**Hand-over after visit: guard plate for the viewing port of a process chamber**

The customer builds semiconductor process chambers. Operators watch the plasma and the wafer's position through a quartz pane. They need a clear window plate outside it that keeps fingers, knocks and ultraviolet light away. They expect 200 a year, for new tools and spares, at about 90 euros each.

**What is already there**
- A flat aluminium port face with 130 x 240 mm free for the plate.
- Four blind No. 10-32 threads on 75 x 196.9 mm, each within 0.10 mm of its place.
- Low head screws with washers 9.0 mm across and 4.95 mm in the bore. Head and washer together stand about 4 mm high.
- The quartz pane, which the chamber's own frame holds on its O-ring. Pane and frame fill 69 x 175 mm with R8 corners, centred between the threads, and stand up to 3 mm above the port face.

**What it must do**
- Give a clear view over at least the middle 55 x 150 mm.
- Stand no more than 12 mm above the port face, screws included, because a cover slides past.
- Weigh under 300 g, since one gloved hand holds it while the other starts a screw.
- If the pane breaks under vacuum, hold one atmosphere with a factor of 2.5 on yield.
- If the chamber is then vented at up to 0.1 bar, stay on its screws.
- Take knocks from hand tools without splintering.
- Work from 15 to 60 °C, warming together with the wall, without binding on its screws.

**Surroundings**
Clean-room air, with radiant heat and ultraviolet light from the port. The crew cleans with mild detergent and deionised water, but alcohol wipes are in use on nearby parts. Spares may lie on a shelf for months and must arrive with unscratched faces. Nothing may shed fibres in service.

# The design

**Two pressures, neither of them in normal service**

The chamber's frame already seals the quartz pane, so the plate normally has room air on both sides. Two fault cases size it.

- Pane broken under vacuum: 0.1013 N/mm² pushes the plate inward. Over an opening of 71 x 177.8 mm that is 1,279 N.
- Venting through the broken pane: 0.01 N/mm² pushes it outward with 126 N, against the four screws only.

The third case is heat. A plastic plate grows more than the aluminium wall, and the screws must allow it.

**A guard that does not seal**

A gasket under the plate would keep dust out. But the threads lie only at the two ends, 196.9 mm apart, and the long sides have no screws. Under 126 N outward the plate bows by an estimated 0.8 mm in the middle, so no gasket there would stay squeezed. I leave it out. The plate lies directly on the port face, the space behind it breathes, and vented gas can escape under the lifted sides.

**Getting over the pane and its frame**

The plate must clear something 3 mm high. There are three ways:

- A flat sheet on four stand-offs leaves a gap that lets ultraviolet light out sideways, and nothing supports the long sides.
- A 6 mm sheet on a 4 mm spacer frame is strong enough under steady pressure, fits under 12 mm with its screw heads sunk and keeps the sheet's gloss over the view. But it is two loose pieces to hold up to the wall, with a joint that collects particles.
- One thicker plate with a recess in its underside has neither fault. Its price is a machined floor that must be polished.

I take the recess: 71 x 177.8 mm, 4 mm deep, with R8 corners. With the plate centred it clears pane and frame by 1.0 mm at the sides and 1.4 mm at the ends. The depth is held to ±0.2 mm, so at least 0.8 mm stays free above them. The land round it is 21.6 mm wide at the sides and 19 mm at the ends.

**Clear, tough and under 90 euros**

Quartz or glass would take the heat, but splinters when struck and costs more to cut and drill. Acrylic is clear and cheap, but brittle round screw holes. Polycarbonate takes knocks, absorbs ultraviolet below about 390 nm and bears 115 °C continuously. It does not last in oxygen plasma, but the quartz pane keeps that away.

**Which stock sheet**

I treat the web over the recess as a strip resting on its two long sides, which is on the safe side. Its stress is 0.75 x 0.1013 x 71² / t², or 383 / t² MPa.

- 1/4 in sheet: even with a recess of only 3.2 ±0.2 mm, the thinnest web is 2.6 mm and sees about 55 MPa. Polycarbonate yields at about 60 MPa cold and, I assume, 50 MPa at 60 °C. It fails.
- 1/2 in sheet: 12.7 mm as sold is over the height limit, and the plate would weigh about 310 g.
- 3/8 in sheet, 9.525 ±0.5 mm: the web is 5.5 mm and sees 12.7 MPa. The thinnest web is 9.025 − 4.2 = 4.8 mm and sees 16.5 MPa, a factor of 3.0 on 50 MPa.

If the pressure arrives in one stroke the stress may double. On 3/8 in sheet that makes 33 MPa, still below yield, but with a factor of only 1.5. For 2.5 the thinnest web must be √(2 x 383 x 2.5 / 50) = 6.2 mm and the plate at least 6.2 + 4.2 = 10.4 mm thick. None of these sheets lies between that and the 12 mm limit, so I take 1/2 in sheet and skim it on the land side to 11 ±0.2 mm, which costs it the lower paper. The web is then 7 mm, and at its thinnest 10.8 − 4.2 = 6.6 mm. There it sees 8.8 MPa under steady pressure, a factor of 5.7 on 50 MPa, and 17.6 MPa at a stroke, a factor of 2.8.

The outline is 114.3 x 215.9 mm, which puts the hole centres 9.5 mm from the ends. A chamfer of 2.3 mm at 45° bevels the outer rim, where gloves and wipes pass.

**Screw seats that let the plate grow**

Heads and washers on the outer face would stand about 15 mm above the port. I sink them in counterbores 4.4 mm deep, which brings the heads about level with the face and leaves 6.6 mm of plastic under each washer.

Each screw sits 105 mm from the plate's centre. A rise of 40 K, from 20 to 60 °C, moves the seat by 105 x 40 x 45 x 10⁻⁶ = 0.19 mm against the wall. Add 0.075 mm for the seat's own position and 0.10 mm for the thread's, and a screw needs 0.365 mm of float.

- Holes of 5.6 mm give the 4.83 mm shank 0.39 mm. At 5.4 mm it would have 0.29 mm and could bind.
- Counterbores of 9.8 mm, at their smallest 9.69 mm, give the washer 0.345 mm. Its play on the shank adds 0.06 mm, so 0.41 mm in all.

The counterbore floors are flat, so the washers can slide.

Polycarbonate creeps and crazes under lasting pressure; I allow 14 MPa. At 0.4 N m a screw pulls about 0.4 / (0.2 x 0.00483) = 414 N. On the 39 mm² between washer and hole that is 10.6 MPa. So 0.4 N m is the limit, dry and without thread lock. A rise of 40 K may add up to 2,300 x 40 x 56 x 10⁻⁶ = 5 MPa until the plastic relaxes, which would pass 14 MPa for a while. Before release the limit must therefore come down to about 0.33 N m, which keeps the sum just below 14 MPa, and the seats are to be tested warm.

**Routed through its own paper**

At 200 a year a mould costing, say, 15,000 euros would add 75 euros to each plate in the first year, and a section this thick sinks and voids. I cut the plate from sheet on a router in two set-ups:

1. Outer side up: holes, counterbores, outline and chamfer from one zero, so that each seat keeps within its 0.15 mm zone.
2. Turned over, with the lower paper peeled off: the land is skimmed to bring the plate to 11 mm, then the recess is cut. R8 corners admit a stout cutter, and its rounded tip leaves the R0.762 blend between floor and wall.

Cutting is dry, with an air blast, because coolants can craze the plastic. The outer face is not skimmed and keeps the sheet's gloss. The recess floor is wet-sanded and polished to Ra 0.05 µm. Land, bores and recess wall keep the cutter's frost, since nobody looks through them.

The only bought piece is the peelable paper on the sheet's upper face. The router cuts straight through it, so it protects that face on the machine and on the shelf. The land is bare. The polished floor is bare too, but stands 4 mm clear of whatever the plate lies on.

**From bag to chamber**

There is nothing to assemble at the maker's: the plate is cleaned, inspected at 20 °C with its land held flat, and bagged. At the chamber, with pane and frame already clamped, the crew places the plate chamfer outward, tightens the screws crosswise and peels the paper.

**Check against the brief**

- **Free area, 130 x 240 mm:** met, 114.3 x 215.9 mm.
- **Height, 12 mm:** met, 11.2 mm at the thickest, with the heads about level.
- **Mass, 300 g:** met, about 263 g with its paper, and 269 g at the thickest.
- **View, 55 x 150 mm:** area met. A 3 mm border inside the blend may stay hazy, which leaves about 63 x 170 mm. Clarity through the polished floor is to be tested.
- **One atmosphere, factor 2.5:** met, 5.7 at the thinnest web for steady pressure. A sudden break may halve that to 2.8, which is still above the 2.5 and is to be tested. That web may bow about 0.5 mm, and 1.0 mm at a stroke, so it could touch what is left of the pane. The test needs a broken pane beneath, and the recess must be deeper if the shards crack the plate.
- **Venting at 0.1 bar:** met. Each screw takes 32 N, or 62 N if the gas spreads under the whole plate. Levering on the 9.5 mm of plate beyond the screws can add about 247 x 196.9 / (12 x 9.5 x 2) = 213 N. The sum, 275 N, is still below the 414 N of a freshly tightened screw, or 342 N at 0.33 N m, and bending in the plate stays below 10 MPa. Once that pull has crept away, the washers still hold the plate, at 7 MPa.
- **Binding from 15 to 60 °C:** to be tested. The 0.39 mm of float covers the 0.365 mm worked out, but swelling from moisture could use up the 0.02 mm that is left. It must be worked out first, and the holes opened if it does.
- **Clearing pane and frame:** met in height, 0.8 mm at least. Sideways, screw play and the general tolerances on the recess can use up the whole 1.0 mm, so the recess must get closer tolerances on width and place, and this is to be measured on the first plates.
- **Ultraviolet:** to be tested. Light between about 390 and 400 nm may partly pass.
- **Knocks:** to be tested.
- **Unscratched faces:** to be tested in shipping. The paper covers the glossy outer face, but only the bag covers the land and the polished floor.
- **No fibres in service:** met once the paper is peeled. Peeling can itself shed fibres, so the customer must say whether paper may enter the clean room; if not, the sheet must come with film.
- **Price, 90 euros:** not costed. Stock sheet, one made piece and no mould serve it; skimming and hand polishing work against it.

Mild detergent and deionised water do the plate no harm. The main weakness is alcohol, which crazes stressed polycarbonate. The plate is not annealed, because the paper would have to come off for the oven, so some cutting stress stays in it. Alcohol wipes must be kept off it, and a yellowed, hazy or crazed plate replaced. Whether the crew can do that, with such wipes in use nearby, is still to be asked of the customer; if not, the plate needs a hard coat, which isn't in the model yet. It does not screen radio frequencies either; if the port needs that, the mesh belongs on the air side of the quartz, out of the plasma.

**No release before a sudden break**

That the stress doubles at a stroke is an estimate. The test of it holds up release: no plate goes to a chamber until one has stood a sudden break.

design.py (build123d, millimetres) builds the pieces and their assembly, and ends with product, the parts list, where each made piece names the folder of its shop programs. Its other words: bodies: what moves as one, the first standing still; joins: how the copies of a body hold; order: each copy with the way it comes from, and how far; stands: false if it is held, hung or bolted down; mounted: what a wall, door or bench holds; window: a spring in windows of both bodies; part_of: the larger machine; carries: the load of its use; yearly: how many are made in a year; spec: the ratings, loads, sizes and flows of such a product; tolerances: datums, sizes and fits that matter, by piece.

FILE: design.py
from build123d import *


WIDTH = 114.3
LENGTH = 215.9
THICK = 11  # 1/2 in sheet, skimmed on the land side; the web must stand a pane that breaks at a stroke
THICK_TOL = 0.2  # plus or minus, held by the skim
PAPER = 0.15  # the peelable paper that the sheet is sold in; only the outer face keeps it
CHAMFER = 2.3

HOLE_D = 5.6
CBORE_D = 9.8  # the washers stay clear of the wall as the plate warms
CBORE_DEPTH = 4.4
HOLE_PITCH_X = 75
HOLE_TO_END = 9.5
HOLE_PITCH_Y = LENGTH - 2 * HOLE_TO_END
SEAT_POSITION = 0.15  # diameter of the zone for each hole and counterbore
SCREW_TORQUE = 0.4  # N m at most, dry and without thread lock; more makes the seats creep and craze

# The plate is the outer guard: it neither clamps nor seals. The chamber's quartz pane, 8 thick, lies in a seat
# in the chamber wall, and the chamber's own clamp frame holds it on its O-ring. The recess only clears pane and
# frame, which may stand 3 above the port face within 69 x 175, corners R8
RECESS_W = 71
RECESS_L = 177.8
RECESS_DEPTH = 4
RECESS_R = 8
FLOOR_R = 0.762  # blend of the floor into the wall, 0.03 in
FLOOR_RA = 0.05  # microns, polished to see through

ATMOSPHERE = 0.1013  # N/mm2, inward over the recess if the pane breaks under vacuum
VENT_PRESSURE = 0.01  # N/mm2, outward if the chamber is then vented; the gas escapes under the land

SCREWS = GridLocations(HOLE_PITCH_X, HOLE_PITCH_Y, 2, 2).locations


def make_window_plate():
    with BuildPart() as plate:
        with BuildSketch():
            Rectangle(WIDTH, LENGTH)
        extrude(amount=THICK)
        chamfer(plate.edges().group_by(Axis.Z)[-1], CHAMFER)
        with BuildSketch():
            RectangleRounded(RECESS_W, RECESS_L, RECESS_R)
        extrude(amount=RECESS_DEPTH, mode=Mode.SUBTRACT)
        fillet(plate.edges(Select.LAST).group_by(Axis.Z)[-1], FLOOR_R)
        with Locations(Plane.XY.offset(THICK)), Locations(*SCREWS):
            CounterBoreHole(HOLE_D / 2, CBORE_D / 2, CBORE_DEPTH)
    return plate.part


def make_top_mask():
    with BuildPart() as mask:
        with BuildSketch():
            Rectangle(WIDTH - 2 * CHAMFER, LENGTH - 2 * CHAMFER)
            with Locations(*SCREWS):
                Circle(CBORE_D / 2, mode=Mode.SUBTRACT)
        extrude(amount=PAPER)
    return mask.part


if __name__ == "__main__":
    assembly = Compound(children=[
        Location((0, 0, 0)) * make_window_plate(),  # Window plate-1
        Location((0, 0, THICK)) * make_top_mask(),  # Top mask-1
    ])

product = {
    "name": "Process chamber window plate",
    "yearly": 200,
    "part_of": "semiconductor process chamber",
    "pieces": {
        # Clear sheet that looks violet only edge-on. The skimmed land, the bores and the recess wall keep the
        # cutter's frost; the recess floor is polished clear, to FLOOR_RA
        "Window plate": {"folder": "window_plate", "material": "PC", "finish": "#4a4660 clear plastic",
                         "inside": "#d8d2d4 frosted clear plastic"},
        # The paper is bought on the sheet and stays on it; the cuts that make the plate give it its outline and holes
        "Top mask": {"bought": "kraft masking paper, as supplied on the sheet's upper face",
                     "material": "card", "finish": "#dcc994 paper"},
    },
    "bodies": {"window": ["Window plate-1", "Top mask-1"]},
    # The sheet maker's peelable adhesive: the mask comes off before the plate enters service
    "joins": [["Top mask-1", "Window plate-1", "glue"]],
    # The layers of the sheet as it is bought; the plate's maker assembles nothing
    "order": [
        {"put": ["Window plate-1"]},
        {"put": ["Top mask-1"], "from": [0, 0, 1], "travel": 30},
    ],
    # Measured at 20 C, with the land held flat as it is on the port
    "tolerances": {"Window plate": {
        "general": "ISO 2768-mK",
        "datums": [[(WIDTH + RECESS_W) / 4, 0, 0], [WIDTH / 2, 0, THICK / 2], [0, -LENGTH / 2, THICK / 2]],
        "features": [
            {"at": [0, 0, RECESS_DEPTH], "place": 0.2, "ra": FLOOR_RA},
            {"at": [0, 0, THICK], "place": THICK_TOL},
            *[{"at": [s.position.X + d / 2, s.position.Y, z], "size": size, "position": SEAT_POSITION}
              for s in SCREWS for d, z, size in ((HOLE_D, 1, "H12"), (CBORE_D, THICK - 1, "JS13"))],
        ],
    }},
    # Four screws hold it with its whole land on the chamber's port face
    "stands": False,
    "mounted": ["Window plate-1"],
    # In use it has room air on both sides; if the pane breaks, the vacuum draws it onto its land
    "carries": [{"on": ["Window plate-1"], "newtons": round(ATMOSPHERE * RECESS_W * RECESS_L)}],
    "spec": {
        # Venting through a broken pane pushes it against its four screws
        "loads": [{"on": "Window plate-1", "newtons": round(VENT_PRESSURE * RECESS_W * RECESS_L),
                   "way": [0, 0, 1], "at": [0, 0, RECESS_DEPTH]}],
        "screw_newton_metres": SCREW_TORQUE,
        "size": [WIDTH, LENGTH, THICK + PAPER],
        "grams": 263,
        "range_c": [15, 60],
        "celsius": [15, 60],
        "mates": [
            ["Window plate-1", f"holes {HOLE_PITCH_X}"],  # two such pairs, HOLE_PITCH_Y apart
            ["Window plate-1", "flat port face", [0, 0, 0], [0, 0, -1]],
            ["Window plate-1", "clearance over the clamped quartz pane", [0, 0, RECESS_DEPTH], [0, 0, -1]],
        ],
        # The chamber's own clamped pane keeps vacuum, gas and plasma off the plate
        "vacuum": [],
        "wetted": [],
        "meets": ["clean-room air", "UV light"],
    },
}
